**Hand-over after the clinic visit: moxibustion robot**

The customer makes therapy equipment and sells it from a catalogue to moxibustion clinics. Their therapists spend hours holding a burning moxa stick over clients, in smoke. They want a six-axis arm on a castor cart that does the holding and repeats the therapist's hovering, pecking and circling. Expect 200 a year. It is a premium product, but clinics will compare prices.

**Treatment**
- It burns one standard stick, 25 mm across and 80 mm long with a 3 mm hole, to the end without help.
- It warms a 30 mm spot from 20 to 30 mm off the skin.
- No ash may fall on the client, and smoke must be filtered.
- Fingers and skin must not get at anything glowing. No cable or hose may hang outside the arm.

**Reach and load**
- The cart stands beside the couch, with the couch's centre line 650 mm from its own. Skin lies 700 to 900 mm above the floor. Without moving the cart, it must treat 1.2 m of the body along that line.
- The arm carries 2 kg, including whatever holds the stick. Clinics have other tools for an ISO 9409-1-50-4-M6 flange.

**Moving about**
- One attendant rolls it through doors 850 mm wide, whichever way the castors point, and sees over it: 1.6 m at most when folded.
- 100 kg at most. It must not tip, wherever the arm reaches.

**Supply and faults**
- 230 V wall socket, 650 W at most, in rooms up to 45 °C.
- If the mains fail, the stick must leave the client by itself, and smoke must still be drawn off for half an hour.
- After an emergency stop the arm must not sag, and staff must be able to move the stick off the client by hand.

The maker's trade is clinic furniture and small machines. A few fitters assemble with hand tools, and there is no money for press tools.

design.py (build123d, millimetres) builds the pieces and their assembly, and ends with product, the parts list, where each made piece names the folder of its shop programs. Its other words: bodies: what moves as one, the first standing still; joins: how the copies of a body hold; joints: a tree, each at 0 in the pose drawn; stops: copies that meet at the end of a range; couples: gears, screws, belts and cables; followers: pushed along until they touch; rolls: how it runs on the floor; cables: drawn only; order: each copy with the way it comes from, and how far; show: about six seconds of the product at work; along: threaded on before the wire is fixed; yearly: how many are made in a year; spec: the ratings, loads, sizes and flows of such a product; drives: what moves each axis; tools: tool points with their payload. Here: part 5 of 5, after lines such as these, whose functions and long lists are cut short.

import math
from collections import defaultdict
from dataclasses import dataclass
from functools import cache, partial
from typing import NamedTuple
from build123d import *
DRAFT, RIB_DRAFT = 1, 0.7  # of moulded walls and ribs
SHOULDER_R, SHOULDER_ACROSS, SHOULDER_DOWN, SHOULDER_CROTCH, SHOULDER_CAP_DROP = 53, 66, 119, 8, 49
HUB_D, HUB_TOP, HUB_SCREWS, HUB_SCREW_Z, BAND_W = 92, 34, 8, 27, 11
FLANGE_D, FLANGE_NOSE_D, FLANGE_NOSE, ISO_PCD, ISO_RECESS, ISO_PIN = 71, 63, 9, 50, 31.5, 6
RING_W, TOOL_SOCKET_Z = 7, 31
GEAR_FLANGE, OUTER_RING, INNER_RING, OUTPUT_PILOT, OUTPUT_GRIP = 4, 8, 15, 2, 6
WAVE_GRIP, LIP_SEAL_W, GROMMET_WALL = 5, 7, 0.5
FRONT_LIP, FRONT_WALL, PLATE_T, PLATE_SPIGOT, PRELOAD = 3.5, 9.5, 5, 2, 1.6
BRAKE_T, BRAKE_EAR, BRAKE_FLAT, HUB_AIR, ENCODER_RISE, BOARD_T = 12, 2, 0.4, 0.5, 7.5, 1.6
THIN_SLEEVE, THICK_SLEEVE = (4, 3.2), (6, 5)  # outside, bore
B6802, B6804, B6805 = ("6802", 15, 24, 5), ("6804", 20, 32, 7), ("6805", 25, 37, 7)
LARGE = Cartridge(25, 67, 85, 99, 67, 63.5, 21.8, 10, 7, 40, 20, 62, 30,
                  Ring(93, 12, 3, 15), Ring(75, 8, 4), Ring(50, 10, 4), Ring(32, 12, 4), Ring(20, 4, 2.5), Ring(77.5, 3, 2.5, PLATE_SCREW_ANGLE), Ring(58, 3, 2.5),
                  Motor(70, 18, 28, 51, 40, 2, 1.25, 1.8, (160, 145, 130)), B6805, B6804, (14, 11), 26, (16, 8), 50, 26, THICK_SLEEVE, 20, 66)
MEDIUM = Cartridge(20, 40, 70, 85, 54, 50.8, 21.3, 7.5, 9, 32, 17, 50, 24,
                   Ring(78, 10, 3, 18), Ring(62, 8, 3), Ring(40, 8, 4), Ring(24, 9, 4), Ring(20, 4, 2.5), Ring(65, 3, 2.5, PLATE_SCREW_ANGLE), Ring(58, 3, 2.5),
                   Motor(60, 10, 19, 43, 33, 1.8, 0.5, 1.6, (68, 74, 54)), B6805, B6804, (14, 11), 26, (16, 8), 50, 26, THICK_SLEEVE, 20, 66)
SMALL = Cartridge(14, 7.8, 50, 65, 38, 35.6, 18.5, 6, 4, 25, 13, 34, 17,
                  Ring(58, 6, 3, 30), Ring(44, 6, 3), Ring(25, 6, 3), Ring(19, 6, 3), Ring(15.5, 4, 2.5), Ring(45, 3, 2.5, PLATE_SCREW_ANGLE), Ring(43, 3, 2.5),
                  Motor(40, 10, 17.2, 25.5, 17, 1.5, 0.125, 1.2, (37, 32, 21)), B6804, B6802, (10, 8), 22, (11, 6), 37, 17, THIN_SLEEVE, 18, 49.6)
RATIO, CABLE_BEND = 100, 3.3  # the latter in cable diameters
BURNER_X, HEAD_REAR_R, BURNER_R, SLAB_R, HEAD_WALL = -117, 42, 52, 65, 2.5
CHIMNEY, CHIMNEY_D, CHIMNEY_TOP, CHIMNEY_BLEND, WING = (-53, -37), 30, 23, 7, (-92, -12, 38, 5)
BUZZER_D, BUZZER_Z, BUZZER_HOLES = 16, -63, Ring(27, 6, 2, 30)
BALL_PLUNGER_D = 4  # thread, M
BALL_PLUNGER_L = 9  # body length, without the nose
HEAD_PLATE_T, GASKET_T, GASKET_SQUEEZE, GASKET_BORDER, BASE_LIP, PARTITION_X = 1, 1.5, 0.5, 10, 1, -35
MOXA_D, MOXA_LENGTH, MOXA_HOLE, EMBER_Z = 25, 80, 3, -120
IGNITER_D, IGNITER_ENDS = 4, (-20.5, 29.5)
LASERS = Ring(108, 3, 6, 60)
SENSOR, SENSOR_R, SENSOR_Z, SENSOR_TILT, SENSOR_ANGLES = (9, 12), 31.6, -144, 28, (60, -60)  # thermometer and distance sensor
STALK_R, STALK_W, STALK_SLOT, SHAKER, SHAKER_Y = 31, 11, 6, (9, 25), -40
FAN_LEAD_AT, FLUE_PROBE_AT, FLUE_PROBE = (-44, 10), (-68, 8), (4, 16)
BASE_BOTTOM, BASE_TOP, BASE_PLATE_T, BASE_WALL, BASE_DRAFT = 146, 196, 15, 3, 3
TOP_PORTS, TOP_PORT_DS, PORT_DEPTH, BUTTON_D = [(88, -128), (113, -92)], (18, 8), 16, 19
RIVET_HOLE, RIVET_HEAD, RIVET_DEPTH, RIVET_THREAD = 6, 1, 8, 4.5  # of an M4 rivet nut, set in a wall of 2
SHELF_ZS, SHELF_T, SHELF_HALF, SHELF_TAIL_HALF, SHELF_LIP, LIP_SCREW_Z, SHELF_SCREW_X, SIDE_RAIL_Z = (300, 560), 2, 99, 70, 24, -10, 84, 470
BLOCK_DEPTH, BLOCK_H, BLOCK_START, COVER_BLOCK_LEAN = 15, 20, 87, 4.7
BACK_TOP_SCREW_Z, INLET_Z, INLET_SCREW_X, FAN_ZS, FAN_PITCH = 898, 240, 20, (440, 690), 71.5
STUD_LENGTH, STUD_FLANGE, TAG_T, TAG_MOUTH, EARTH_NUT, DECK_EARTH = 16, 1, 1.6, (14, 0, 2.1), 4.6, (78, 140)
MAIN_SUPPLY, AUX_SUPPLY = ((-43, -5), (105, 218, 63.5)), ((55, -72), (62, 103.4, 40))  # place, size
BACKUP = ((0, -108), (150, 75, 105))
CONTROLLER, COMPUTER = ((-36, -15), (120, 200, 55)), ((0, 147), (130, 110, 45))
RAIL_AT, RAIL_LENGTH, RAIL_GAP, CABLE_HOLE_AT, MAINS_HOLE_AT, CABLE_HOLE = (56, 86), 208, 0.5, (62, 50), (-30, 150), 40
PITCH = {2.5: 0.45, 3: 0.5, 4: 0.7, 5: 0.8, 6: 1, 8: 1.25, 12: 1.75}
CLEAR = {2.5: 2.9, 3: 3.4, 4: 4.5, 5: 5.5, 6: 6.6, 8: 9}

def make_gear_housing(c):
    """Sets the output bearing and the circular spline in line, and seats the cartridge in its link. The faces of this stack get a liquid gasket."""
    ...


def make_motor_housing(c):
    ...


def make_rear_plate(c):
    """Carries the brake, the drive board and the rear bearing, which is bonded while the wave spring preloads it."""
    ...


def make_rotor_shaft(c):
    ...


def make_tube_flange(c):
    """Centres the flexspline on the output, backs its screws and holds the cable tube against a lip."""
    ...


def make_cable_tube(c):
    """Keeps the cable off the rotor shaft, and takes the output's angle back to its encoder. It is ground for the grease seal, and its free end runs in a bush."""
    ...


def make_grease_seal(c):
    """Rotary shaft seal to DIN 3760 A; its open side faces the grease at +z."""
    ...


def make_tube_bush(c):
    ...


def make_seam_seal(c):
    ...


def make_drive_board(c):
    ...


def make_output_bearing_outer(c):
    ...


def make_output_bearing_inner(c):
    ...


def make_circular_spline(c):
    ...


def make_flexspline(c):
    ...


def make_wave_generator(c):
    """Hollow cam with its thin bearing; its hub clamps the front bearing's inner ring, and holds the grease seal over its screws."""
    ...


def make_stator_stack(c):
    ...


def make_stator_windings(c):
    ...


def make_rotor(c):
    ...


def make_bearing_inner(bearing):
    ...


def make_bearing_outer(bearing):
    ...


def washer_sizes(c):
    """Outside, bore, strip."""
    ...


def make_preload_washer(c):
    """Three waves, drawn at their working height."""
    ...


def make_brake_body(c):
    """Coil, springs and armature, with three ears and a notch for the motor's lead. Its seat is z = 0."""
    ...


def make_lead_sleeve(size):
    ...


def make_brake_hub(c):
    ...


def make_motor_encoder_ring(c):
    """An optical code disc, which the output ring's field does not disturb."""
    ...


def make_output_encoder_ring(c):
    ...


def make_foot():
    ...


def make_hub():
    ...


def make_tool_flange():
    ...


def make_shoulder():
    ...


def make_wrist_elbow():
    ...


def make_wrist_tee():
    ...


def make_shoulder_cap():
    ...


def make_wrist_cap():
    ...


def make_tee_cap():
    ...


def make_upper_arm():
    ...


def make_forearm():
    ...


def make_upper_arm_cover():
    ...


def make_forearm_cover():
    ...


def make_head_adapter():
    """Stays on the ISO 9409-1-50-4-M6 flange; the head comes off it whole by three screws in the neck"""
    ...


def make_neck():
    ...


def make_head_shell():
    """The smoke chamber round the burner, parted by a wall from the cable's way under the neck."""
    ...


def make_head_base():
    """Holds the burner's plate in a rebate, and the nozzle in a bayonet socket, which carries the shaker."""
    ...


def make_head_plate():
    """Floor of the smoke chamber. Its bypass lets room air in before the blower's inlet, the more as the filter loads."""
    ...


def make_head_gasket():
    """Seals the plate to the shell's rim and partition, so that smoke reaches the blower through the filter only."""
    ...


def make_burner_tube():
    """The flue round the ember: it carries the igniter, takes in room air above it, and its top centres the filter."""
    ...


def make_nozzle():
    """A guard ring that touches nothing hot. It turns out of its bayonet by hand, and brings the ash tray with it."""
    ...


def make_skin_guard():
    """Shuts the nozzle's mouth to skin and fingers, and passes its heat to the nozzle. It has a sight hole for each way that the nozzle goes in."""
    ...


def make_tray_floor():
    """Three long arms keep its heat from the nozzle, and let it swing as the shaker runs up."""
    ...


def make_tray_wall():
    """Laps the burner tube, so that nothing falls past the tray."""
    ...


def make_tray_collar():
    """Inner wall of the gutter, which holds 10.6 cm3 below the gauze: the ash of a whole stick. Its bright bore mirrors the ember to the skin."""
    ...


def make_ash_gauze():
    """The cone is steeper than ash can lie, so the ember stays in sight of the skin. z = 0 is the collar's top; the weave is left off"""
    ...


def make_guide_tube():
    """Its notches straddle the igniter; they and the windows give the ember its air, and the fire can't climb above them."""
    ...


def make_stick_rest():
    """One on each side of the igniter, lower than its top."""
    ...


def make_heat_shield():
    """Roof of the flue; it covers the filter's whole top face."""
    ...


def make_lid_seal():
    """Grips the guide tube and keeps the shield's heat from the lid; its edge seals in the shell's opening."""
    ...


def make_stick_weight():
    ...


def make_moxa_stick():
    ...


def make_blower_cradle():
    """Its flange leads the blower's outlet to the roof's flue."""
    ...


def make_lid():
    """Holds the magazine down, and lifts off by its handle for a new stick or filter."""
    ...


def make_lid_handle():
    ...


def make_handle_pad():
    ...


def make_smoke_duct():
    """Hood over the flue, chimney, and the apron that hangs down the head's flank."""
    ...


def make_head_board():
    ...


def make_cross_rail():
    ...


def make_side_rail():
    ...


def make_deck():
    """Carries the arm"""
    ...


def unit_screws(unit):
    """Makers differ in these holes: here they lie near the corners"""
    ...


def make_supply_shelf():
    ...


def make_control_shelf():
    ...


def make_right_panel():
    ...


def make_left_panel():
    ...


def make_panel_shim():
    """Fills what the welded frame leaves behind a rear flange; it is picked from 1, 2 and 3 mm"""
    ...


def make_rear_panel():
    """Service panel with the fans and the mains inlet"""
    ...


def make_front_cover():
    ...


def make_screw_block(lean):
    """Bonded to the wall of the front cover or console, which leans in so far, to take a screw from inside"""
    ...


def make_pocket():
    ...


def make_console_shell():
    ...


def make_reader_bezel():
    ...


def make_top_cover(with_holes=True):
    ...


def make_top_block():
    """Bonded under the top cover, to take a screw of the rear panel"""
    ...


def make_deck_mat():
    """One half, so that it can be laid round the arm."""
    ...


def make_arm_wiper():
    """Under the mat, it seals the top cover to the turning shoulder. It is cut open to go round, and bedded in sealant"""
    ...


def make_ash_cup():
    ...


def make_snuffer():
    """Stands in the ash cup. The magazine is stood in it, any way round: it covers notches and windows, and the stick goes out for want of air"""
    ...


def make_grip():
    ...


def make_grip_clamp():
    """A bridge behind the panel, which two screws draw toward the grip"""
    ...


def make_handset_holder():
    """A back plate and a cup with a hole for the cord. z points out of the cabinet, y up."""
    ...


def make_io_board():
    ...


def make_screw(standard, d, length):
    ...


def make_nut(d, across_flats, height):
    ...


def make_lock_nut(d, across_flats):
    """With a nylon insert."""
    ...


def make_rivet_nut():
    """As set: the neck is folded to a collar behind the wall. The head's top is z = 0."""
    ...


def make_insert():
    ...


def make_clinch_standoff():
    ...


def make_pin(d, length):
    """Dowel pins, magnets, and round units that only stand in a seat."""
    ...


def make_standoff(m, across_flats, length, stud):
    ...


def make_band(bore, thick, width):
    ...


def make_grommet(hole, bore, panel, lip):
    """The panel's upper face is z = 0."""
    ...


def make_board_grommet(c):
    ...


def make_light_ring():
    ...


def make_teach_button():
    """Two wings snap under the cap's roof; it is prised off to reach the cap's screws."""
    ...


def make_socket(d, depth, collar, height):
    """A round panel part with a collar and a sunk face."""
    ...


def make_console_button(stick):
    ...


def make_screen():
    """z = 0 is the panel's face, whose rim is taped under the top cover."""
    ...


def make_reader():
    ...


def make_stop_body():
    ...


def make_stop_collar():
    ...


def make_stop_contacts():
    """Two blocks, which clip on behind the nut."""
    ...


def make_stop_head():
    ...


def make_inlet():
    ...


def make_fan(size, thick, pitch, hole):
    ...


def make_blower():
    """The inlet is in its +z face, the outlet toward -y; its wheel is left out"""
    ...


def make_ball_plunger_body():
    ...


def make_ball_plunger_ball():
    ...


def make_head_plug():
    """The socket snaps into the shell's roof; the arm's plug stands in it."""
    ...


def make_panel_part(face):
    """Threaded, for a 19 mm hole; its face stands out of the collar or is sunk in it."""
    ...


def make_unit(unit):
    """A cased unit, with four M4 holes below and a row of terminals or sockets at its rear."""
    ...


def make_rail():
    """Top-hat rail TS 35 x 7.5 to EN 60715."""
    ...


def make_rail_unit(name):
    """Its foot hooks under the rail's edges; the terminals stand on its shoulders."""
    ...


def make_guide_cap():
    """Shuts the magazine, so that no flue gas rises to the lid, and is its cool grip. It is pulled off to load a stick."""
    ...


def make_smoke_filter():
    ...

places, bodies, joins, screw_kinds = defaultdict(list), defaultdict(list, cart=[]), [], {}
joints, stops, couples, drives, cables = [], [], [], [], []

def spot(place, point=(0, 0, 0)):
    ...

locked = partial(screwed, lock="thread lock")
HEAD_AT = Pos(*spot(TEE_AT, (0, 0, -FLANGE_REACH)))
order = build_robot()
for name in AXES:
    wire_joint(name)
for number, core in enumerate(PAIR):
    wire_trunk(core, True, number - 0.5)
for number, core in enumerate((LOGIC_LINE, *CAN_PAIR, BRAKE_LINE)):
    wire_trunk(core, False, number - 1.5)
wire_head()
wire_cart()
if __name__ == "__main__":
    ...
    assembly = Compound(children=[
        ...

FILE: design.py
        *[place * make_side_rail() for place in places["Side rail"]],  # Side rail
        *[place * make_cross_rail() for place in places["Cross rail"]],  # Cross rail
        *[place * make_rivet_nut() for place in places["Rivet nut"]],  # Rivet nut
        *[place * make_screw("ISO4762", 8, 20) for place in places["Cap screw M8x20, thread lock"]],  # Cap screw M8x20, thread lock
        *[place * make_deck() for place in places["Deck"]],  # Deck
        *[place * make_screw("ISO4762", 8, 16) for place in places["Cap screw M8x16, thread lock"]],  # Cap screw M8x16, thread lock
        *[place * make_screw("ISO7380", 4, 20) for place in places["Button screw M4x20"]],  # Button screw M4x20
        *[place * make_supply_shelf() for place in places["Supply shelf"]],  # Supply shelf
        *[place * make_unit(MAIN_SUPPLY) for place in places["Arm supply"]],  # Arm supply
        *[place * make_screw("ISO7380", 4, 6) for place in places["Button screw M4x6"]],  # Button screw M4x6
        *[place * make_unit(AUX_SUPPLY) for place in places["Auxiliary supply"]],  # Auxiliary supply
        *[place * make_rail() for place in places["Equipment rail"]],  # Equipment rail
        *[place * make_rail_unit("Safety relay") for place in places["Safety relay"]],  # Safety relay
        *[place * make_rail_unit("Contactor") for place in places["Contactor"]],  # Contactor
        *[place * make_rail_unit("Fuse terminals") for place in places["Fuse terminals"]],  # Fuse terminals
        *[place * make_rail_unit("Mains terminals") for place in places["Mains terminals"]],  # Mains terminals
        *[place * make_screw("ISO7380", 4, 10) for place in places["Button screw M4x10"]],  # Button screw M4x10
        *[place * make_lock_nut(4, 7) for place in places["Lock nut M4"]],  # Lock nut M4
        *[place * make_grommet(CABLE_HOLE, 32, SHELF_T, 2.2) for place in places["Shelf grommet"]],  # Shelf grommet
        *[place * make_control_shelf() for place in places["Control shelf"]],  # Control shelf
        *[place * make_unit(CONTROLLER) for place in places["Arm controller"]],  # Arm controller
        *[place * make_unit(COMPUTER) for place in places["Interface computer"]],  # Interface computer
        *[place * make_clinch_standoff() for place in places["Shelf standoff"]],  # Shelf standoff
        *[place * make_io_board() for place in places["IO board"]],  # IO board
        *[place * make_screw("ISO4762", 3, 6) for place in places["Cap screw M3x6, thread lock"]],  # Cap screw M3x6, thread lock
        *[place * make_screw("ISO7380", 4, 12) for place in places["Button screw M4x12"]],  # Button screw M4x12
        *[place * make_panel_shim() for place in places["Panel shim"]],  # Panel shim
        *[place * make_screw("ISO7380", 4, 16) for place in places["Button screw M4x16"]],  # Button screw M4x16
        *[place * make_right_panel() for place in places["Right panel"]],  # Right panel

        *[place * make_grip() for place in places["Grip"]],  # Grip
        *[place * make_grip_clamp() for place in places["Grip clamp"]],  # Grip clamp
        *[place * make_screw("TAPPING", 2.9, 9.5) for place in places["Tapping screw 2.9x9.5"]],  # Tapping screw 2.9x9.5
        *[place * make_handset_holder() for place in places["Handset holder"]],  # Handset holder
        *[place * make_stop_body() for place in places["Stop button body"]],  # Stop button body
        *[place * make_stop_head() for place in places["Stop button head"]],  # Stop button head
        *[place * make_left_panel() for place in places["Left panel"]],  # Left panel
        *[place * make_nut(22, 26, 6) for place in places["Stop button nut"]],  # Stop button nut
        *[place * make_stop_contacts() for place in places["Stop button contacts"]],  # Stop button contacts
        *[place * make_stop_collar() for place in places["Stop button collar"]],  # Stop button collar
        *[place * make_top_cover() for place in places["Top cover"]],  # Top cover
        *[place * make_screen() for place in places["Touch screen"]],  # Touch screen
        *[place * make_reader_bezel() for place in places["Reader bezel"]],  # Reader bezel
        *[place * make_reader() for place in places["Card reader"]],  # Card reader
        *[place * make_console_button(False) for place in places["Start button"]],  # Start button
        *[place * make_console_button(True) for place in places["Joystick"]],  # Joystick
        *[place * make_nut(BUTTON_D, 22, 3) for place in places["Button nut"]],  # Button nut
        *[place * make_socket(TOP_PORT_DS[0], PORT_DEPTH, 21, 1) for place in places["USB socket"]],  # USB socket
        *[place * make_socket(TOP_PORT_DS[1], PORT_DEPTH, 11, 1) for place in places["Power lamp"]],  # Power lamp
        *[place * make_top_block() for place in places["Top block"]],  # Top block
        *[place * make_console_shell() for place in places["Console shell"]],  # Console shell
        *[place * make_screw_block(DRAFT) for place in places["Console block"]],  # Console block
        *[place * make_screw("TAPPING", 2.9, 13) for place in places["Tapping screw 2.9x13"]],  # Tapping screw 2.9x13
        *[place * make_front_cover() for place in places["Front cover"]],  # Front cover
        *[place * make_pocket() for place in places["Pocket"]],  # Pocket
        *[place * make_screw_block(COVER_BLOCK_LEAN) for place in places["Cover block"]],  # Cover block
        *[place * make_foot() for place in places["Foot"]],  # Foot
        *[place * make_pin(5, 14) for place in places["Dowel 5x14"]],  # Dowel 5x14
        *[place * make_output_bearing_outer(LARGE) for place in places["Output bearing 25 outer ring"]],  # Output bearing 25 outer ring
        *[place * make_output_bearing_inner(LARGE) for place in places["Output bearing 25 inner ring"]],  # Output bearing 25 inner ring
        *[place * make_flexspline(LARGE) for place in places["Flexspline 25"]],  # Flexspline 25
        *[place * make_tube_flange(LARGE) for place in places["Tube flange 25"]],  # Tube flange 25
        *[place * make_cable_tube(LARGE) for place in places["Cable tube 25"]],  # Cable tube 25
        *[place * make_gear_housing(LARGE) for place in places["Gear housing 25"]],  # Gear housing 25
        *[place * make_circular_spline(LARGE) for place in places["Circular spline 25"]],  # Circular spline 25
        *[place * make_wave_generator(LARGE) for place in places["Wave generator 25"]],  # Wave generator 25
        *[place * make_motor_housing(LARGE) for place in places["Motor housing 25"]],  # Motor housing 25
        *[place * make_rear_plate(LARGE) for place in places["Rear plate 25"]],  # Rear plate 25
        *[place * make_stator_stack(LARGE) for place in places["Motor 25 stator"]],  # Motor 25 stator
        *[place * make_stator_windings(LARGE) for place in places["Motor 25 windings"]],  # Motor 25 windings
        *[place * make_rotor_shaft(LARGE) for place in places["Rotor shaft 25"]],  # Rotor shaft 25
        *[place * make_rotor(LARGE) for place in places["Motor 25 rotor"]],  # Motor 25 rotor
        *[place * make_bearing_outer(B6805) for place in places["Ball bearing 6805 outer ring"]],  # Ball bearing 6805 outer ring
        *[place * make_bearing_inner(B6805) for place in places["Ball bearing 6805 inner ring"]],  # Ball bearing 6805 inner ring
        *[place * make_bearing_outer(B6804) for place in places["Ball bearing 6804 outer ring"]],  # Ball bearing 6804 outer ring
        *[place * make_bearing_inner(B6804) for place in places["Ball bearing 6804 inner ring"]],  # Ball bearing 6804 inner ring
        *[place * make_preload_washer(LARGE) for place in places["Arm preload washer"]],  # Arm preload washer
        *[place * make_brake_body(LARGE) for place in places["Arm brake body"]],  # Arm brake body
        *[place * make_brake_hub(LARGE) for place in places["Arm brake hub"]],  # Arm brake hub
        *[place * make_motor_encoder_ring(LARGE) for place in places["Arm motor encoder ring"]],  # Arm motor encoder ring
        *[place * make_output_encoder_ring(LARGE) for place in places["Arm output encoder ring"]],  # Arm output encoder ring
        *[place * make_standoff(2.5, 4, LARGE.standoff, 6) for place in places["Arm board standoff"]],  # Arm board standoff
        *[place * make_drive_board(LARGE) for place in places["Arm drive board"]],  # Arm drive board
        *[place * make_board_grommet(LARGE) for place in places["Arm board grommet"]],  # Arm board grommet
        *[place * make_grease_seal(LARGE) for place in places["Arm grease seal"]],  # Arm grease seal
        *[place * make_tube_bush(LARGE) for place in places["Arm tube bush"]],  # Arm tube bush
        *[place * make_pin(3, 10) for place in places["Dowel 3x10"]],  # Dowel 3x10
        *[place * make_seam_seal(LARGE) for place in places["Seam seal 25"]],  # Seam seal 25
        *[place * make_lead_sleeve(THICK_SLEEVE) for place in places["Thick sleeve"]],  # Thick sleeve
        *[place * make_screw("ISO4762", 2.5, 10) for place in places["Cap screw M2.5x10, thread lock"]],  # Cap screw M2.5x10, thread lock
        *[place * make_screw("ISO4762", 4, 10) for place in places["Cap screw M4x10, thread lock"]],  # Cap screw M4x10, thread lock
        *[place * make_screw("ISO4762", 4, 50) for place in places["Cap screw M4x50, thread lock"]],  # Cap screw M4x50, thread lock
        *[place * make_screw("ISO7045", 2.5, 6) for place in places["Pan screw M2.5x6, thread lock"]],  # Pan screw M2.5x6, thread lock
        *[place * make_screw("ISO4762", 3, 10) for place in places["Cap screw M3x10, thread lock"]],  # Cap screw M3x10, thread lock
        *[place * make_hub() for place in places["J1 hub"]],  # J1 hub
        *[place * make_screw("ISO4762", 4, 12) for place in places["Cap screw M4x12, thread lock"]],  # Cap screw M4x12, thread lock
        *[place * make_shoulder() for place in places["Shoulder"]],  # Shoulder
        *[place * make_band(2 * SHOULDER_R, 1, BAND_W) for place in places["Shoulder band"]],  # Shoulder band
        *[place * make_screw("ISO10642", 4, 16) for place in places["Countersunk screw M4x16, thread lock"]],  # Countersunk screw M4x16, thread lock
        *[place * make_upper_arm() for place in places["Upper arm"]],  # Upper arm
        *[place * make_output_bearing_outer(MEDIUM) for place in places["Output bearing 20 outer ring"]],  # Output bearing 20 outer ring
        *[place * make_output_bearing_inner(MEDIUM) for place in places["Output bearing 20 inner ring"]],  # Output bearing 20 inner ring
        *[place * make_flexspline(MEDIUM) for place in places["Flexspline 20"]],  # Flexspline 20
        *[place * make_tube_flange(MEDIUM) for place in places["Tube flange 20"]],  # Tube flange 20
        *[place * make_cable_tube(MEDIUM) for place in places["Cable tube 20"]],  # Cable tube 20
        *[place * make_gear_housing(MEDIUM) for place in places["Gear housing 20"]],  # Gear housing 20
        *[place * make_circular_spline(MEDIUM) for place in places["Circular spline 20"]],  # Circular spline 20
        *[place * make_wave_generator(MEDIUM) for place in places["Wave generator 20"]],  # Wave generator 20
        *[place * make_motor_housing(MEDIUM) for place in places["Motor housing 20"]],  # Motor housing 20
        *[place * make_rear_plate(MEDIUM) for place in places["Rear plate 20"]],  # Rear plate 20
        *[place * make_stator_stack(MEDIUM) for place in places["Motor 20 stator"]],  # Motor 20 stator
        *[place * make_stator_windings(MEDIUM) for place in places["Motor 20 windings"]],  # Motor 20 windings
        *[place * make_rotor_shaft(MEDIUM) for place in places["Rotor shaft 20"]],  # Rotor shaft 20
        *[place * make_rotor(MEDIUM) for place in places["Motor 20 rotor"]],  # Motor 20 rotor
        *[place * make_seam_seal(MEDIUM) for place in places["Seam seal 20"]],  # Seam seal 20
        *[place * make_screw("ISO4762", 3, 40) for place in places["Cap screw M3x40, thread lock"]],  # Cap screw M3x40, thread lock
        *[place * make_screw("ISO4762", 3, 45) for place in places["Cap screw M3x45, thread lock"]],  # Cap screw M3x45, thread lock
        *[place * make_forearm() for place in places["Forearm"]],  # Forearm
        *[place * make_output_bearing_outer(SMALL) for place in places["Output bearing 14 outer ring"]],  # Output bearing 14 outer ring
        *[place * make_output_bearing_inner(SMALL) for place in places["Output bearing 14 inner ring"]],  # Output bearing 14 inner ring
        *[place * make_flexspline(SMALL) for place in places["Flexspline 14"]],  # Flexspline 14
        *[place * make_tube_flange(SMALL) for place in places["Tube flange 14"]],  # Tube flange 14
        *[place * make_cable_tube(SMALL) for place in places["Cable tube 14"]],  # Cable tube 14
        *[place * make_gear_housing(SMALL) for place in places["Gear housing 14"]],  # Gear housing 14
        *[place * make_circular_spline(SMALL) for place in places["Circular spline 14"]],  # Circular spline 14
        *[place * make_wave_generator(SMALL) for place in places["Wave generator 14"]],  # Wave generator 14
        *[place * make_motor_housing(SMALL) for place in places["Motor housing 14"]],  # Motor housing 14
        *[place * make_rear_plate(SMALL) for place in places["Rear plate 14"]],  # Rear plate 14
        *[place * make_stator_stack(SMALL) for place in places["Motor 14 stator"]],  # Motor 14 stator
        *[place * make_stator_windings(SMALL) for place in places["Motor 14 windings"]],  # Motor 14 windings
        *[place * make_rotor_shaft(SMALL) for place in places["Rotor shaft 14"]],  # Rotor shaft 14
        *[place * make_rotor(SMALL) for place in places["Motor 14 rotor"]],  # Motor 14 rotor
        *[place * make_bearing_outer(B6802) for place in places["Ball bearing 6802 outer ring"]],  # Ball bearing 6802 outer ring
        *[place * make_bearing_inner(B6802) for place in places["Ball bearing 6802 inner ring"]],  # Ball bearing 6802 inner ring
        *[place * make_preload_washer(SMALL) for place in places["Wrist preload washer"]],  # Wrist preload washer
        *[place * make_brake_body(SMALL) for place in places["Wrist brake body"]],  # Wrist brake body
        *[place * make_brake_hub(SMALL) for place in places["Wrist brake hub"]],  # Wrist brake hub
        *[place * make_motor_encoder_ring(SMALL) for place in places["Wrist motor encoder ring"]],  # Wrist motor encoder ring
        *[place * make_output_encoder_ring(SMALL) for place in places["Wrist output encoder ring"]],  # Wrist output encoder ring
        *[place * make_standoff(2.5, 4, SMALL.standoff, 6) for place in places["Wrist board standoff"]],  # Wrist board standoff
        *[place * make_drive_board(SMALL) for place in places["Wrist drive board"]],  # Wrist drive board
        *[place * make_board_grommet(SMALL) for place in places["Wrist board grommet"]],  # Wrist board grommet
        *[place * make_grease_seal(SMALL) for place in places["Wrist grease seal"]],  # Wrist grease seal
        *[place * make_tube_bush(SMALL) for place in places["Wrist tube bush"]],  # Wrist tube bush
        *[place * make_seam_seal(SMALL) for place in places["Seam seal 14"]],  # Seam seal 14
        *[place * make_lead_sleeve(THIN_SLEEVE) for place in places["Thin sleeve"]],  # Thin sleeve
        *[place * make_wrist_elbow() for place in places["Wrist elbow"]],  # Wrist elbow
        *[place * make_screw("ISO4762", 3, 12) for place in places["Cap screw M3x12, thread lock"]],  # Cap screw M3x12, thread lock
        *[place * make_wrist_tee() for place in places["Wrist tee"]],  # Wrist tee
        *[place * make_tool_flange() for place in places["Tool flange"]],  # Tool flange
        *[place * make_band(FLANGE_D, 1, RING_W) for place in places["Flange band"]],  # Flange band
        *[place * make_socket(7.9, 12, 10, 2) for place in places["Tool socket"]],  # Tool socket
        *[place * make_pin(6, 12) for place in places["Dowel 6x12"]],  # Dowel 6x12
        *[place * make_shoulder_cap() for place in places["Shoulder cap"]],  # Shoulder cap
        *[place * make_screw("ISO4762", 3, 10) for place in places["Cap screw M3x10"]],  # Cap screw M3x10
        *[place * make_upper_arm_cover() for place in places["Upper arm cover"]],  # Upper arm cover
        *[place * make_forearm_cover() for place in places["Forearm cover"]],  # Forearm cover
        *[place * make_wrist_cap() for place in places["Wrist cap"]],  # Wrist cap
        *[place * make_screw("ISO4762", 2.5, 10) for place in places["Cap screw M2.5x10"]],  # Cap screw M2.5x10
        *[place * make_tee_cap() for place in places["Tee cap"]],  # Tee cap
        *[place * make_light_ring() for place in places["Light ring"]],  # Light ring
        *[place * make_teach_button() for place in places["Teach button"]],  # Teach button
        *[place * make_head_adapter() for place in places["Head adapter"]],  # Head adapter
        *[place * make_neck() for place in places["Head neck"]],  # Head neck
        *[place * make_head_shell() for place in places["Head shell"]],  # Head shell
        *[place * make_smoke_duct() for place in places["Smoke duct"]],  # Smoke duct
        *[place * make_head_base() for place in places["Head base"]],  # Head base
        *[place * make_blower_cradle() for place in places["Blower cradle"]],  # Blower cradle
        *[place * make_blower() for place in places["Smoke blower"]],  # Smoke blower
        *[place * make_head_plug() for place in places["Head plug"]],  # Head plug
        *[place * make_pin(BUZZER_D, 8) for place in places["Buzzer"]],  # Buzzer
        *[place * make_pin(6, 3) for place in places["Magnet"]],  # Magnet
        *[place * make_head_plate() for place in places["Head plate"]],  # Head plate
        *[place * make_head_gasket() for place in places["Head gasket"]],  # Head gasket
        *[place * make_burner_tube() for place in places["Burner tube"]],  # Burner tube
        *[place * make_pin(*FLUE_PROBE) for place in places["Flue probe"]],  # Flue probe
        *[place * make_nozzle() for place in places["Nozzle"]],  # Nozzle
        *[place * make_skin_guard() for place in places["Skin guard"]],  # Skin guard
        *[place * make_tray_floor() for place in places["Tray floor"]],  # Tray floor
        *[place * make_tray_collar() for place in places["Tray collar"]],  # Tray collar
        *[place * make_tray_wall() for place in places["Tray wall"]],  # Tray wall
        *[place * make_ash_gauze() for place in places["Ash gauze"]],  # Ash gauze
        *[place * make_screw("ISO4762", 4, 10) for place in places["Cap screw M4x10, nylon patch"]],  # Cap screw M4x10, nylon patch
        *[place * make_insert() for place in places["Insert M4"]],  # Insert M4
        *[place * make_ball_plunger_body() for place in places["Plunger body"]],  # Plunger body
        *[place * make_ball_plunger_ball() for place in places["Plunger ball"]],  # Plunger ball
        *[place * make_grommet(18, 13, HEAD_PLATE_T, 2) for place in places["Head grommet"]],  # Head grommet
        *[place * make_pin(IGNITER_D, IGNITER_ENDS[1] - IGNITER_ENDS[0]) for place in places["Igniter"]],  # Igniter
        *[place * make_pin(*SENSOR) for place in places["Skin thermometer"]],  # Skin thermometer
        *[place * make_pin(*SHAKER) for place in places["Shaker motor"]],  # Shaker motor
        *[place * make_pin(*SENSOR) for place in places["Distance sensor"]],  # Distance sensor
        *[place * make_pin(LASERS.m, 14) for place in places["Laser pointer"]],  # Laser pointer
        *[place * make_head_board() for place in places["Head board"]],  # Head board
        *[place * make_lid() for place in places["Head lid"]],  # Head lid
        *[place * make_lid_handle() for place in places["Lid handle"]],  # Lid handle
        *[place * make_handle_pad() for place in places["Handle pad"]],  # Handle pad
        *[place * make_lid_seal() for place in places["Lid seal"]],  # Lid seal
        *[place * make_heat_shield() for place in places["Heat shield"]],  # Heat shield
        *[place * make_guide_tube() for place in places["Guide tube"]],  # Guide tube
        *[place * make_guide_cap() for place in places["Guide cap"]],  # Guide cap
        *[place * make_stick_rest() for place in places["Stick rest"]],  # Stick rest
        *[place * make_stick_weight() for place in places["Stick weight"]],  # Stick weight
        *[place * make_moxa_stick() for place in places["Moxa stick"]],  # Moxa stick
        *[place * make_smoke_filter() for place in places["Smoke filter"]],  # Smoke filter
        *[place * make_screw("ISO4762", 6, 16) for place in places["Cap screw M6x16, thread lock"]],  # Cap screw M6x16, thread lock
        *[place * make_screw("TAPPING", 2.2, 6.5) for place in places["Tapping screw 2.2x6.5"]],  # Tapping screw 2.2x6.5
        *[place * make_screw("TAPPING", 2.2, 13) for place in places["Tapping screw 2.2x13"]],  # Tapping screw 2.2x13
        *[place * make_screw("ISO7045", 2.5, 5) for place in places["Pan screw M2.5x5, thread lock"]],  # Pan screw M2.5x5, thread lock
        *[place * make_screw("ISO10642", 3, 10) for place in places["Countersunk screw M3x10, thread lock"]],  # Countersunk screw M3x10, thread lock
        *[place * make_screw("ISO4762", 6, 25) for place in places["Cap screw M6x25, thread lock"]],  # Cap screw M6x25, thread lock
        *[place * make_rear_panel() for place in places["Rear panel"]],  # Rear panel
        *[place * make_fan(80, 25, FAN_PITCH, CLEAR[4]) for place in places["Cabinet fan"]],  # Cabinet fan
        *[place * make_screw("ISO7380", 4, 35) for place in places["Button screw M4x35"]],  # Button screw M4x35
        *[place * make_inlet() for place in places["Mains inlet"]],  # Mains inlet
        *[place * make_screw("ISO10642", 3, 10) for place in places["Countersunk screw M3x10"]],  # Countersunk screw M3x10
        *[place * make_lock_nut(3, 5.5) for place in places["Lock nut M3"]],  # Lock nut M3
        *[place * make_panel_part(3.5) for place in places["Release button"]],  # Release button
        *[place * make_panel_part(-6) for place in places["Handset socket"]],  # Handset socket
        *[place * make_arm_wiper() for place in places["Arm wiper"]],  # Arm wiper
        *[place * make_deck_mat() for place in places["Deck mat"]],  # Deck mat
        *[place * make_ash_cup() for place in places["Ash cup"]],  # Ash cup
        *[place * make_snuffer() for place in places["Snuffer"]],  # Snuffer
    ])

WHITE, GREY, BLUE = "white paint", "#c9c9c9 paint", "#6f92ba paint"
ALUMINIUM, CAST, STEEL = "aluminium 6061-T6", "aluminium A356", "mild steel S235"


def made(material, finish, *names):
    return {name: {"folder": name.lower().replace(" ", "_"), "material": material, "finish": finish} for name in names}


def bought(name, material, finish, grams, **more):
    return {"bought": name, "material": material, "finish": finish, "grams": grams, **more}


def thread(male, d, start, end, pitch=None):
    return {"male": male, "d": d, "pitch": pitch or PITCH[d], "from": list(start), "to": list(end)}


def standoff(m, length, stud):
    return bought(f"male-female hexagon standoff M{m:g} x {length} + {stud}", "brass", "brass", round(0.022 * m * m * length, 1),
                  threads=[thread(True, m, (0, 0, 0), (0, 0, -stud)), thread(False, m, (0, 0, length), (0, 0, length - min(2.5 * m, length - 2)))])


def cased(name, unit, finish, grams):
    return bought(name, "aluminium", finish, grams, threads=[thread(False, 4, (x - unit[0][0], y - unit[0][1], 0), (x - unit[0][0], y - unit[0][1], 7)) for x, y in unit_screws(unit)])


def cartridge_pieces(c, grams):
    """grams: bearing's outer and inner ring, circular spline, flexspline, wave generator."""
    n, m = c.size, c.motor
    gears = f"strain wave reducer, cup component set {n} with hollow wave generator and seal seat, {RATIO} to 1, {c.rated:g} N m"
    bearing = f"crossed roller bearing for strain wave size {n}, {c.boss_bore} x {c.od} x {INNER_RING}, sealed, with bolt holes"
    motor = f"frameless torque motor {m.od} x {m.stack}, bore {m.bore}, {m.torque:g} N m, 48 V"
    threads = ([thread(False, c.flex.m, p, (*p[:2], c.bearing_z + 7)) for p in c.flex.points(c.bearing_z)]
               + [thread(False, c.output.m, p, (*p[:2], c.output_face - 7)) for p in c.output.points(c.output_face)])
    return {**made(ALUMINIUM, "aluminium", f"Gear housing {n}", f"Motor housing {n}", f"Rear plate {n}", f"Tube flange {n}"),
            **made("steel C45", "blackened steel", f"Rotor shaft {n}"), **made("stainless steel 304", "chrome", f"Cable tube {n}"), **made("felt", "grey felt", f"Seam seal {n}"),
            f"Output bearing {n} outer ring": bought(bearing, "bearing steel", "bright steel", grams[0]),
            f"Output bearing {n} inner ring": bought(bearing, "bearing steel", "bright steel", grams[1], threads=threads),
            f"Circular spline {n}": bought(gears, "cast iron", "grey steel", grams[2]),
            f"Flexspline {n}": bought(gears, "alloy steel", "bright steel", grams[3]),
            f"Wave generator {n}": bought(gears, "bearing steel", "bright steel", grams[4]),
            f"Motor {n} stator": bought(motor, "laminated silicon steel", "steel", m.grams[0]),
            f"Motor {n} windings": bought(motor, "copper, potted", "copper", m.grams[1]),
            f"Motor {n} rotor": bought(motor, "steel ring with neodymium magnets", "nickel", m.grams[2])}


def rear_pieces(kind, c, torque, grams, newtons):
    brake = f"spring-applied brake {torque} N m, 48 V, hollow, bore {c.brake_bore} with a flat, {c.brake_d} x {BRAKE_T}"
    outside, bore, strip = washer_sizes(c)
    washer = f"wave spring washer {outside:g} x {bore:g} x {strip:g}, free height 3, {newtons} N at {PRELOAD:g}"
    return {f"{kind} brake body": bought(brake, "steel", "blackened steel", grams), f"{kind} brake hub": bought(brake, "steel", "bright steel", round(grams / 8)),
            f"{kind} preload washer": bought(washer, "spring steel", "blackened steel", round(0.0062 * strip * (outside ** 2 - bore ** 2), 2), flexible=True),
            f"{kind} motor encoder ring": bought(f"absolute reflective optical code disc {c.encoder_d} on a hub, bore {c.rear[1] - 2}", "aluminium", "aluminium", 5),
            f"{kind} grease seal": bought(f"rotary shaft seal {c.tube[0]} x {c.seal_d} x {LIP_SEAL_W}, type A, nbr", "rubber", "black rubber", round(0.012 * (c.seal_d ** 2 - c.tube[0] ** 2), 1)),
            f"{kind} tube bush": bought(f"plain bush {c.tube[0]} x {c.bush[0]} x {c.bush[1]}, plastic, dry running", "acetal (POM)", "#d9c36a plastic", round(0.0011 * c.bush[1] * (c.bush[0] ** 2 - c.tube[0] ** 2), 1)),
            f"{kind} board grommet": bought(f"slit grommet for a hole of {c.tube[1]}, bore {c.tube[1] - 2 * GROMMET_WALL:g}, 1.6 mm panel", "silicone", "white rubber", 0.1, flexible=True),
            f"{kind} output encoder ring": bought(f"two-pole magnet ring for an absolute encoder, {c.tube[0] + 8}, bore {c.tube[0]}", "bonded neodymium", "nickel", 3),
            f"{kind} board standoff": standoff(c.posts.m, c.standoff, 6), **made("FR4", "green plastic", f"{kind} drive board")}


CASTOR = "twin-wheel medical castor 125, stem M12 x 25, total brake, 100 kg"
STOP = "latching emergency stop switch for a 22 mm hole, mushroom 40, two NC channels, 24 V"
PLUNGER = "ball plunger M4 x 9, slot, steel, 4 to 9 N"
TEACH = "snap-in teach button with LED status ring, 60 mm, 3.3 V"
pieces = {
    **made(STEEL, "black paint", "Base plate", "Post", "Cross rail", "Side rail", "Frame bar"),
    **made("ABS", "#e6e6e4 plastic", "Base cover"), **made("ABS", "white plastic", "Front cover"), **made("ABS", "#6aaee6 plastic", "Deck mat"),
    **made("galvanised steel DX51D", "zinc steel", "Supply shelf", "Control shelf", "Grip clamp", "Panel shim"),
    **made("steel DC01", "#f0f0ec paint", "Right panel", "Left panel", "Rear panel"),
    **made(ALUMINIUM, "aluminium", "Deck", "J1 hub", "Tool flange", "Head adapter", "Nozzle"), **made(ALUMINIUM, WHITE, "Foot", "Head neck"),
    **made(CAST, WHITE, "Shoulder", "Upper arm", "Forearm", "Wrist elbow", "Wrist tee"),
    **made("ABS", "white plastic", "Pocket", "Console shell", "Cover block", "Console block", "Top block"), **made("ABS", "#c9c9c9 plastic", "Top cover"),
    **made("ABS", "#6f92ba plastic", "Upper arm cover", "Forearm cover"), **made("ABS", "#4aa8ee plastic", "Grip"), **made("ABS", "black plastic", "Reader bezel"),
    **made("PC V0", "white plastic", "Head shell"), **made("PC V0", "#c9c9c9 plastic", "Head lid"),
    **made("PA12", WHITE, "Handset holder", "Wrist cap"), **made("PA12", GREY, "Head base", "Lid handle", "Smoke duct"), **made("PA12", BLUE, "Shoulder cap", "Tee cap"),
    **made("PA12", "white plastic", "Blower cradle"), **made("foam", "grey foam", "Head gasket"), **made("silicone", "white rubber", "Lid seal"),
    **made("stainless steel 304", "stainless steel", "Ash cup", "Snuffer", "Head plate", "Burner tube", "Tray floor", "Tray wall", "Heat shield", "Guide tube", "Tray collar", "Stick rest"),
    **made("stainless steel 303", "stainless steel", "Stick weight"), **made("aluminium 5052-H32", "aluminium", "Skin guard"),
    **made("rubber EPDM", "#4a4a4a rubber", "Handle pad"), **made("rubber EPDM", "black rubber", "Arm wiper"),
    **made("FR4", "green plastic", "Head board", "IO board"),
    **cartridge_pieces(LARGE, (160, 280, 175, 50, 150)), **cartridge_pieces(MEDIUM, (115, 175, 95, 34, 84)), **cartridge_pieces(SMALL, (62, 78, 40, 18, 36)),
    **rear_pieces("Arm", LARGE, 1, 120, 50), **rear_pieces("Wrist", SMALL, 0.2, 62, 35),
    **{f"Ball bearing {b[0]} {ring} ring": {"bought": f"BEARING {b[0]}"} for b in (B6802, B6804, B6805) for ring in ("inner", "outer")},
    **{name: {"bought": size} for name, size in screw_kinds.items()},
    **{f"Dowel {size}": {"bought": f"ISO2338 {size}"} for size in ("3x10", "5x14", "6x12")},
    "Lock nut M3": {"bought": "ISO10511 M3"}, "Lock nut M4": {"bought": "ISO10511 M4"}, "Castor nut": {"bought": "ISO4035 M12"}, "Magnet": {"bought": "MAGNET 6x3"}, "Insert M4": {"bought": "INSERT M4x8"},
    "Rivet nut": bought("blind rivet nut M4, flat head, sheet 0.5-3, steel", "steel", "zinc steel", 1.4, set=True,
                        threads=[thread(False, 4, (0, 0, RIVET_THREAD - RIVET_HEAD - RIVET_DEPTH), (0, 0, -RIVET_HEAD - RIVET_DEPTH))]),
    "Shelf standoff": {"bought": "STANDOFF M3x12"}, "Base standoff": standoff(5, 32, 8),
    "Shoulder band": bought("flat elastic band 103 x 11 x 1, stretched on", "rubber NBR", "#4f7db0 rubber", 4), "Flange band": bought("flat elastic band 69 x 7 x 1, stretched on", "rubber NBR", "#4f7db0 rubber", 2),
    "Light ring": bought(TEACH, "PC", "#35c8f0 plastic", 3), "Teach button": bought(TEACH, "PC", "#6f92ba plastic", 6),
    "Tool socket": bought("M8 panel socket, 8 poles, bonded", "brass", "nickel", 4),
    "Head plug": bought("snap-in round connector for a 12 mm hole with its plug, keyed, 5 poles, 60 V 3 A", "PA6", "black plastic", 5),
    "Smoke blower": bought("radial blower fan 40 x 40 x 28, 12 V 6 W, 15 m3/h, 400 Pa, ball bearings, to 105 C, with tacho", "PBT", "black plastic", 45), "Buzzer": bought("buzzer 16 x 8, 12 V", "PBT", "black plastic", 3),
    "Igniter": bought("ceramic igniter rod 4 x 50, 48 V 30 W, with thermal fuse", "ceramic", "white plastic", 3),
    "Shaker motor": bought("encapsulated vibration motor 9 x 25, 3 V 130 mA, 7 N at 230 Hz, with suppressor", "steel", "nickel", 4.6),
    "Skin thermometer": bought("infrared thermometer module 9 mm, 5 degree view, I2C, 3.3 V", "steel", "blackened steel", 2),
    "Distance sensor": bought("laser time-of-flight sensor module 9 mm, narrow view, I2C, 3.3 V", "PC", "black plastic", 2),
    "Flue probe": bought("NTC thermistor probe 4 x 16, 10 k, to 200 C", "stainless steel", "stainless steel", 1),
    "Ash gauze": bought("cone strainer gauze for a 25 mm tube, woven stainless wire, 0.25 mm openings, 60% open", "stainless steel 304", "stainless steel", 0.3),
    "Plunger body": bought(PLUNGER, "mild steel", "blackened steel", 0.67, threads=[thread(True, BALL_PLUNGER_D, (0, 0, -BALL_PLUNGER_L), (0, 0, 0))]),
    "Plunger ball": bought(PLUNGER, "hardened steel", "hardened steel", 0.064),
    "Laser pointer": bought("laser module 6 x 14, 650 nm, 1 mW, 3 V", "brass", "brass", 2),
    "Smoke filter": bought("pleated ring filter cartridge 68 x 41 x 49, glass fibre and carbon, 0.07 m2, to 250 C", "felt", "dark grey felt", 25),
    "Moxa stick": bought("moxa stick 25 x 80 with a 3 mm hole", "paper", "#b49a62 plastic", 18),
    "Guide cap": bought("push-on blanking cap for a 30 mm tube, 30 long, to 200 C", "silicone", "grey rubber", 8),
    "Thin sleeve": bought("insulating sleeve 4 x 3.2, 7 long, as a grommet", "silicone", "white rubber", 0.1),
    "Thick sleeve": bought("insulating sleeve 6 x 5, 7 long, as a grommet", "silicone", "white rubber", 0.1),
    "Head grommet": bought("rubber grommet for an 18 mm hole, 18 x 13, 1 mm panel", "rubber", "black rubber", 1.5, flexible=True), "Shelf grommet": bought("rubber grommet for a 40 mm hole, 40 x 32, 2 mm panel", "rubber", "black rubber", 6.9, flexible=True),
    "Castor stem": bought(CASTOR, "steel", "zinc steel", 130, threads=[thread(True, 12, (0, 0, BASE_BOTTOM), (0, 0, BASE_BOTTOM + 25))]),
    "Castor body": bought(CASTOR, "PA6", "white plastic", 330), "Castor wheels": bought(CASTOR, "PA6", "white plastic", 260),
    "Castor tyre": bought(CASTOR, "polyurethane", "black plastic", 60), "Castor pedal": bought(CASTOR, "PA6", "#777777 plastic", 20),
    "Touch screen": bought("10.1 inch touch screen module 235 x 143, picture 222.7 x 125.3, raised glass, for mounting from behind, 12 V 6 W", "glass", "black plastic", 520),
    "Card reader": bought("NFC card reader module 34 x 22 with light sensor, 5 V", "PC", "white plastic", 5),
    "Start button": bought("panel push button 19 mm, momentary, 28 mm bezel, 24 V", "PA6", "black plastic", 14, threads=[thread(True, BUTTON_D, (0, 0, -0.5), (0, 0, -14), 1)]),
    "Joystick": bought("panel thumb joystick 19 mm, Hall effect, 3.3 V", "PA6", "black plastic", 18, threads=[thread(True, BUTTON_D, (0, 0, -0.5), (0, 0, -14), 1)]),
    "Release button": bought("panel push button 19 mm, momentary, two poles, 48 V 3 A", "stainless steel", "stainless steel", 16, threads=[thread(True, BUTTON_D, (0, 0, -0.5), (0, 0, -14), 1)]),
    "Handset socket": bought("round panel socket 19 mm, 2 poles, for a patient's call switch", "brass", "nickel", 14, threads=[thread(True, BUTTON_D, (0, 0, -0.5), (0, 0, -14), 1)]),
    "Button nut": bought("panel nut M19 x 1", "brass", "nickel", 3, threads=[thread(False, BUTTON_D, (0, 0, 0), (0, 0, 3), 1)]),
    "USB socket": bought("round USB panel socket 18 mm", "PA6", "#8a8a8a plastic", 8), "Power lamp": bought("LED pilot lamp 8 mm, 24 V", "PC", "#8a8a8a plastic", 3),
    "Stop button body": bought(STOP, "PA6", "black plastic", 14, threads=[thread(True, 22, (0, 0, -0.5), (0, 0, -13), 1.5)]), "Stop button head": bought(STOP, "PA6", "red plastic", 14),
    "Stop button contacts": bought(STOP, "PA6", "grey plastic", 28), "Stop button collar": bought("collar 60 for a 22 mm stop switch", "PA6", "white plastic", 9),
    "Stop button nut": bought("panel nut M22 x 1.5", "PA6", "grey plastic", 4, threads=[thread(False, 22, (0, 0, 0), (0, 0, 6), 1.5)]),
    "Mains inlet": bought("filtered IEC 60320 C14 inlet with switch and fuse, 10 A, screwed", "PA6", "black plastic", 45),
    "Earth stud": bought("weld stud M4 x 16, ISO 13918 PT, steel 4.8, copper plated", STEEL, "copper", 1.4, threads=[thread(True, 4, (0, 0, 2), (0, 0, STUD_LENGTH))]),
    "Earth tag": bought("bare ring terminal 2.5 mm2, M4", "copper, tinned", "tin", 1.2),
    "Earth nut": bought("serrated flange nut M4, class 8, zinc plated", "steel", "zinc steel", 1.5, threads=[thread(False, 4, (0, 0, 0), (0, 0, EARTH_NUT))]),
    "Cabinet fan": bought("axial fan 80 x 80 x 25, 24 V 2 W, 64 m3/h", "PBT", "black plastic", 80),
    "Arm supply": cased("enclosed medical power supply 100 to 240 V, 48 V 600 W, 12.5 A, 218 x 105 x 63.5", MAIN_SUPPLY, "aluminium", 1500),
    "Auxiliary supply": cased("enclosed DC converter 48 V to 24 V 84 W, 3.5 A, 103.4 x 62 x 40", AUX_SUPPLY, "aluminium", 230),

    "Backup supply": cased("enclosed DC UPS 48 V 20 A, input limited to 11.5 A, with LiFePO4 battery 2.5 Ah, charger, protection circuit, thermistor, fuse, mains-fail contact and remote off, 150 x 75 x 105", BACKUP, "dark grey paint", 1700),
    "Arm controller": cased("six-axis arm controller, 48 V, CAN, with soft start, current limit and braking resistor", CONTROLLER, "dark grey paint", 1300),
    "Interface computer": cased("fanless computer with wireless module, 24 V 15 W", COMPUTER, "black paint", 700),
    "Equipment rail": bought("top-hat rail TS 35 x 7.5, 208 long", "steel", "zinc steel", 69),
    "Safety relay": bought("two-channel safety relay 24 V, with feedback loop, monitored reset and rail clip", "PA6", "yellow plastic", 180),
    "Contactor": bought("two-pole contactor 48 V DC 20 A, mirror contact, coil 24 V, with rail clip", "PA6", "grey plastic", 240),
    "Fuse terminals": bought("three bridged fuse terminals with 5 x 20 fuses, 2 A, 2 A and 3.15 A, 63 V DC, each with its rail clip", "PA6", "grey plastic", 54),
    "Mains terminals": bought("row of terminals L, N and PE, 250 V 24 A, each with its rail clip", "PA6", "grey plastic", 130),
}

product = {
    "name": "Moxibustion therapy robot: six-axis arm on a cart",
    "yearly": 200,
    "pieces": pieces,
    "bodies": dict(bodies),
    "joins": joins,
    "joints": joints,
    "stops": stops,
    "followers": [{"joint": "feed", "between": ["Moxa stick-1", "Igniter-1"], "toward": -1}],
    "couples": couples,
    "drives": drives,
    "tools": [{"on": "Tool flange-1", "at": spot(HEAD_AT), "payload_kg": 2}],
    "rolls": {"along": [0, -1, 0], "wheels": [[f"wheel {k}", f"Castor tyre-{2 * k - 1}", f"Castor tyre-{2 * k}"] for k in (1, 2, 3, 4)]},
    # Mains 100 to 240 V, 8 A at most: inlet with switch and fuse, brown and blue to the terminals; grey three-core to the arm supply.
    # Earth (green, 1.5 mm2): from the inlet to the rear panel's stud and on to the terminals; from there a lead each to base plate, frame, deck and both side panels.
    #   The arm is earthed by its foot's screws in the bare deck.
    # 48 V from the arm supply to the backup supply, which draws 11.5 A at most and feeds everything else. Its battery (120 Wh) adds what a peak asks above that, to 20 A.
    #   If the mains fail or are switched off, all runs on from the battery, and its contact (four-core) tells the controller: the buzzer sounds, the arm lifts the head
    #   off the patient and parks, and the blower runs until the magazine is in the snuffer (90 W: over an hour). Then the controller switches the backup supply off.
    # From the backup supply through the arm controller, then from drive board to drive board and on to the head's plug, in six cores:
    #   power (red, through both contactors in series, and black): 2.5 mm2 to the controller; 1.5 mm2 and XT30 plugs (15 A) to J3; behind a 5 A fuse on that board
    #     0.5 mm2 and Pico-Lock plugs (6.5 A) to the wrists (3.3 A at their peaks) and the head (0.7 A; 1 A fuse). The controller holds the sum of all axes to 12 A:
    #     they take 9.6 A at rated torque and full speed, and peak torque is for low speed and for stopping.
    #   logic (orange; 2 A fuse, not switched; 0.5 A): every board's electronics, the encoders, and the head's blower, sensors and buzzer.
    #   brakes (purple; 2 A fuse, and the second poles of both contactors, which nothing bridges; 0.75 A). CAN (white, blue).
    # Each drive board: a three-phase bridge for its motor (orange, yellow, brown), a switch for its brake (red, black), and on its underside an optical sensor
    #   for the motor's disc and a magnetic one for the output's ring. The J6 board also serves the teach button and its light ring; its lead also feeds the tool socket.
    # Head board: switches the igniter (48 V power), blower and buzzer (12 V), lasers and shaker (3.3 V); reads the skin thermometer, the distance sensor,
    #   the flue probe and the blower's tacho. Hot skin, a hot flue or a stalled blower sounds the buzzer and lifts the arm.
    # 24 V, 3.5 A: auxiliary supply (48 V by a 3.15 A fuse) to the safety relay, and to the IO board, which feeds the controller's logic, computer, fans, lamp, screen (12 V),
    #   reader (5 V) and joystick (3.3 V), and reads the start button and the patient's handset. The computer has the screen's video, the USB socket and the controller's network.
    # The stop button (yellow four-core, two channels) drops the safety relay and so both contactors: bridges and igniter lose their 48 V, and the brakes close.
    #   The relay tells the controller, and resets only if both mirror contacts have closed. Blower, sensors and buzzer run on.
    #   While the release button is held, its two poles put 48 V straight on the brake of J1, by a pair of their own; a diode on that board keeps it off the brake line.
    #   J1 bears no weight, and the head is swung off the patient by hand, with or without mains.
    #   The stick stays shut in the head until the arm is parked: then the lid comes off, and the magazine is lifted out by its cap and stood in the snuffer.
    "cables": cables,
    "order": order,
    "show": [{"move": {"J1": 80, "J2": 70, "J3": -30, "J4": -40}, "seconds": 1.6},
             {"move": {"J2": 92, "J3": -35, "J4": -57, "J6": 90}, "seconds": 0.9},
             {"move": {"J2": 86, "J3": -33, "J4": -53}, "seconds": 0.4},
             {"move": {"J2": 92, "J3": -35, "J4": -57}, "seconds": 0.4},
             {"move": {"J1": 95, "J5": 18}, "seconds": 0.6},
             {"move": {"J1": 68, "J5": -18, "J6": -90}, "seconds": 1.2},
             {"move": {"J1": 0, "J2": 0, "J3": 0, "J4": 0, "J5": 0, "J6": 0}, "seconds": 1.6}],
    "spec": {"grams": 80000, "volts": 230, "watts": 650, "ambient": 45, "hot": {"Igniter-1": 500, "Moxa stick-1": 650}, "mates": [["Tool flange-1", "PCD 50"]],
             # Smoke: from the gauze up to the filter's bore, and from the filter's outside through the blower to the chimney's top
             "flows": [{"of": "air", "bar": 0.002, "in": spot(HEAD_AT, start), "out": spot(HEAD_AT, end), "bore": 5}
                       for start, end in (((BURNER_X + 14, 0, EMBER_Z - 7), (BURNER_X + 17.5, 0, -70)), ((BURNER_X + 42, 0, -70), (*CHIMNEY, CHIMNEY_TOP - 2)))]},
}
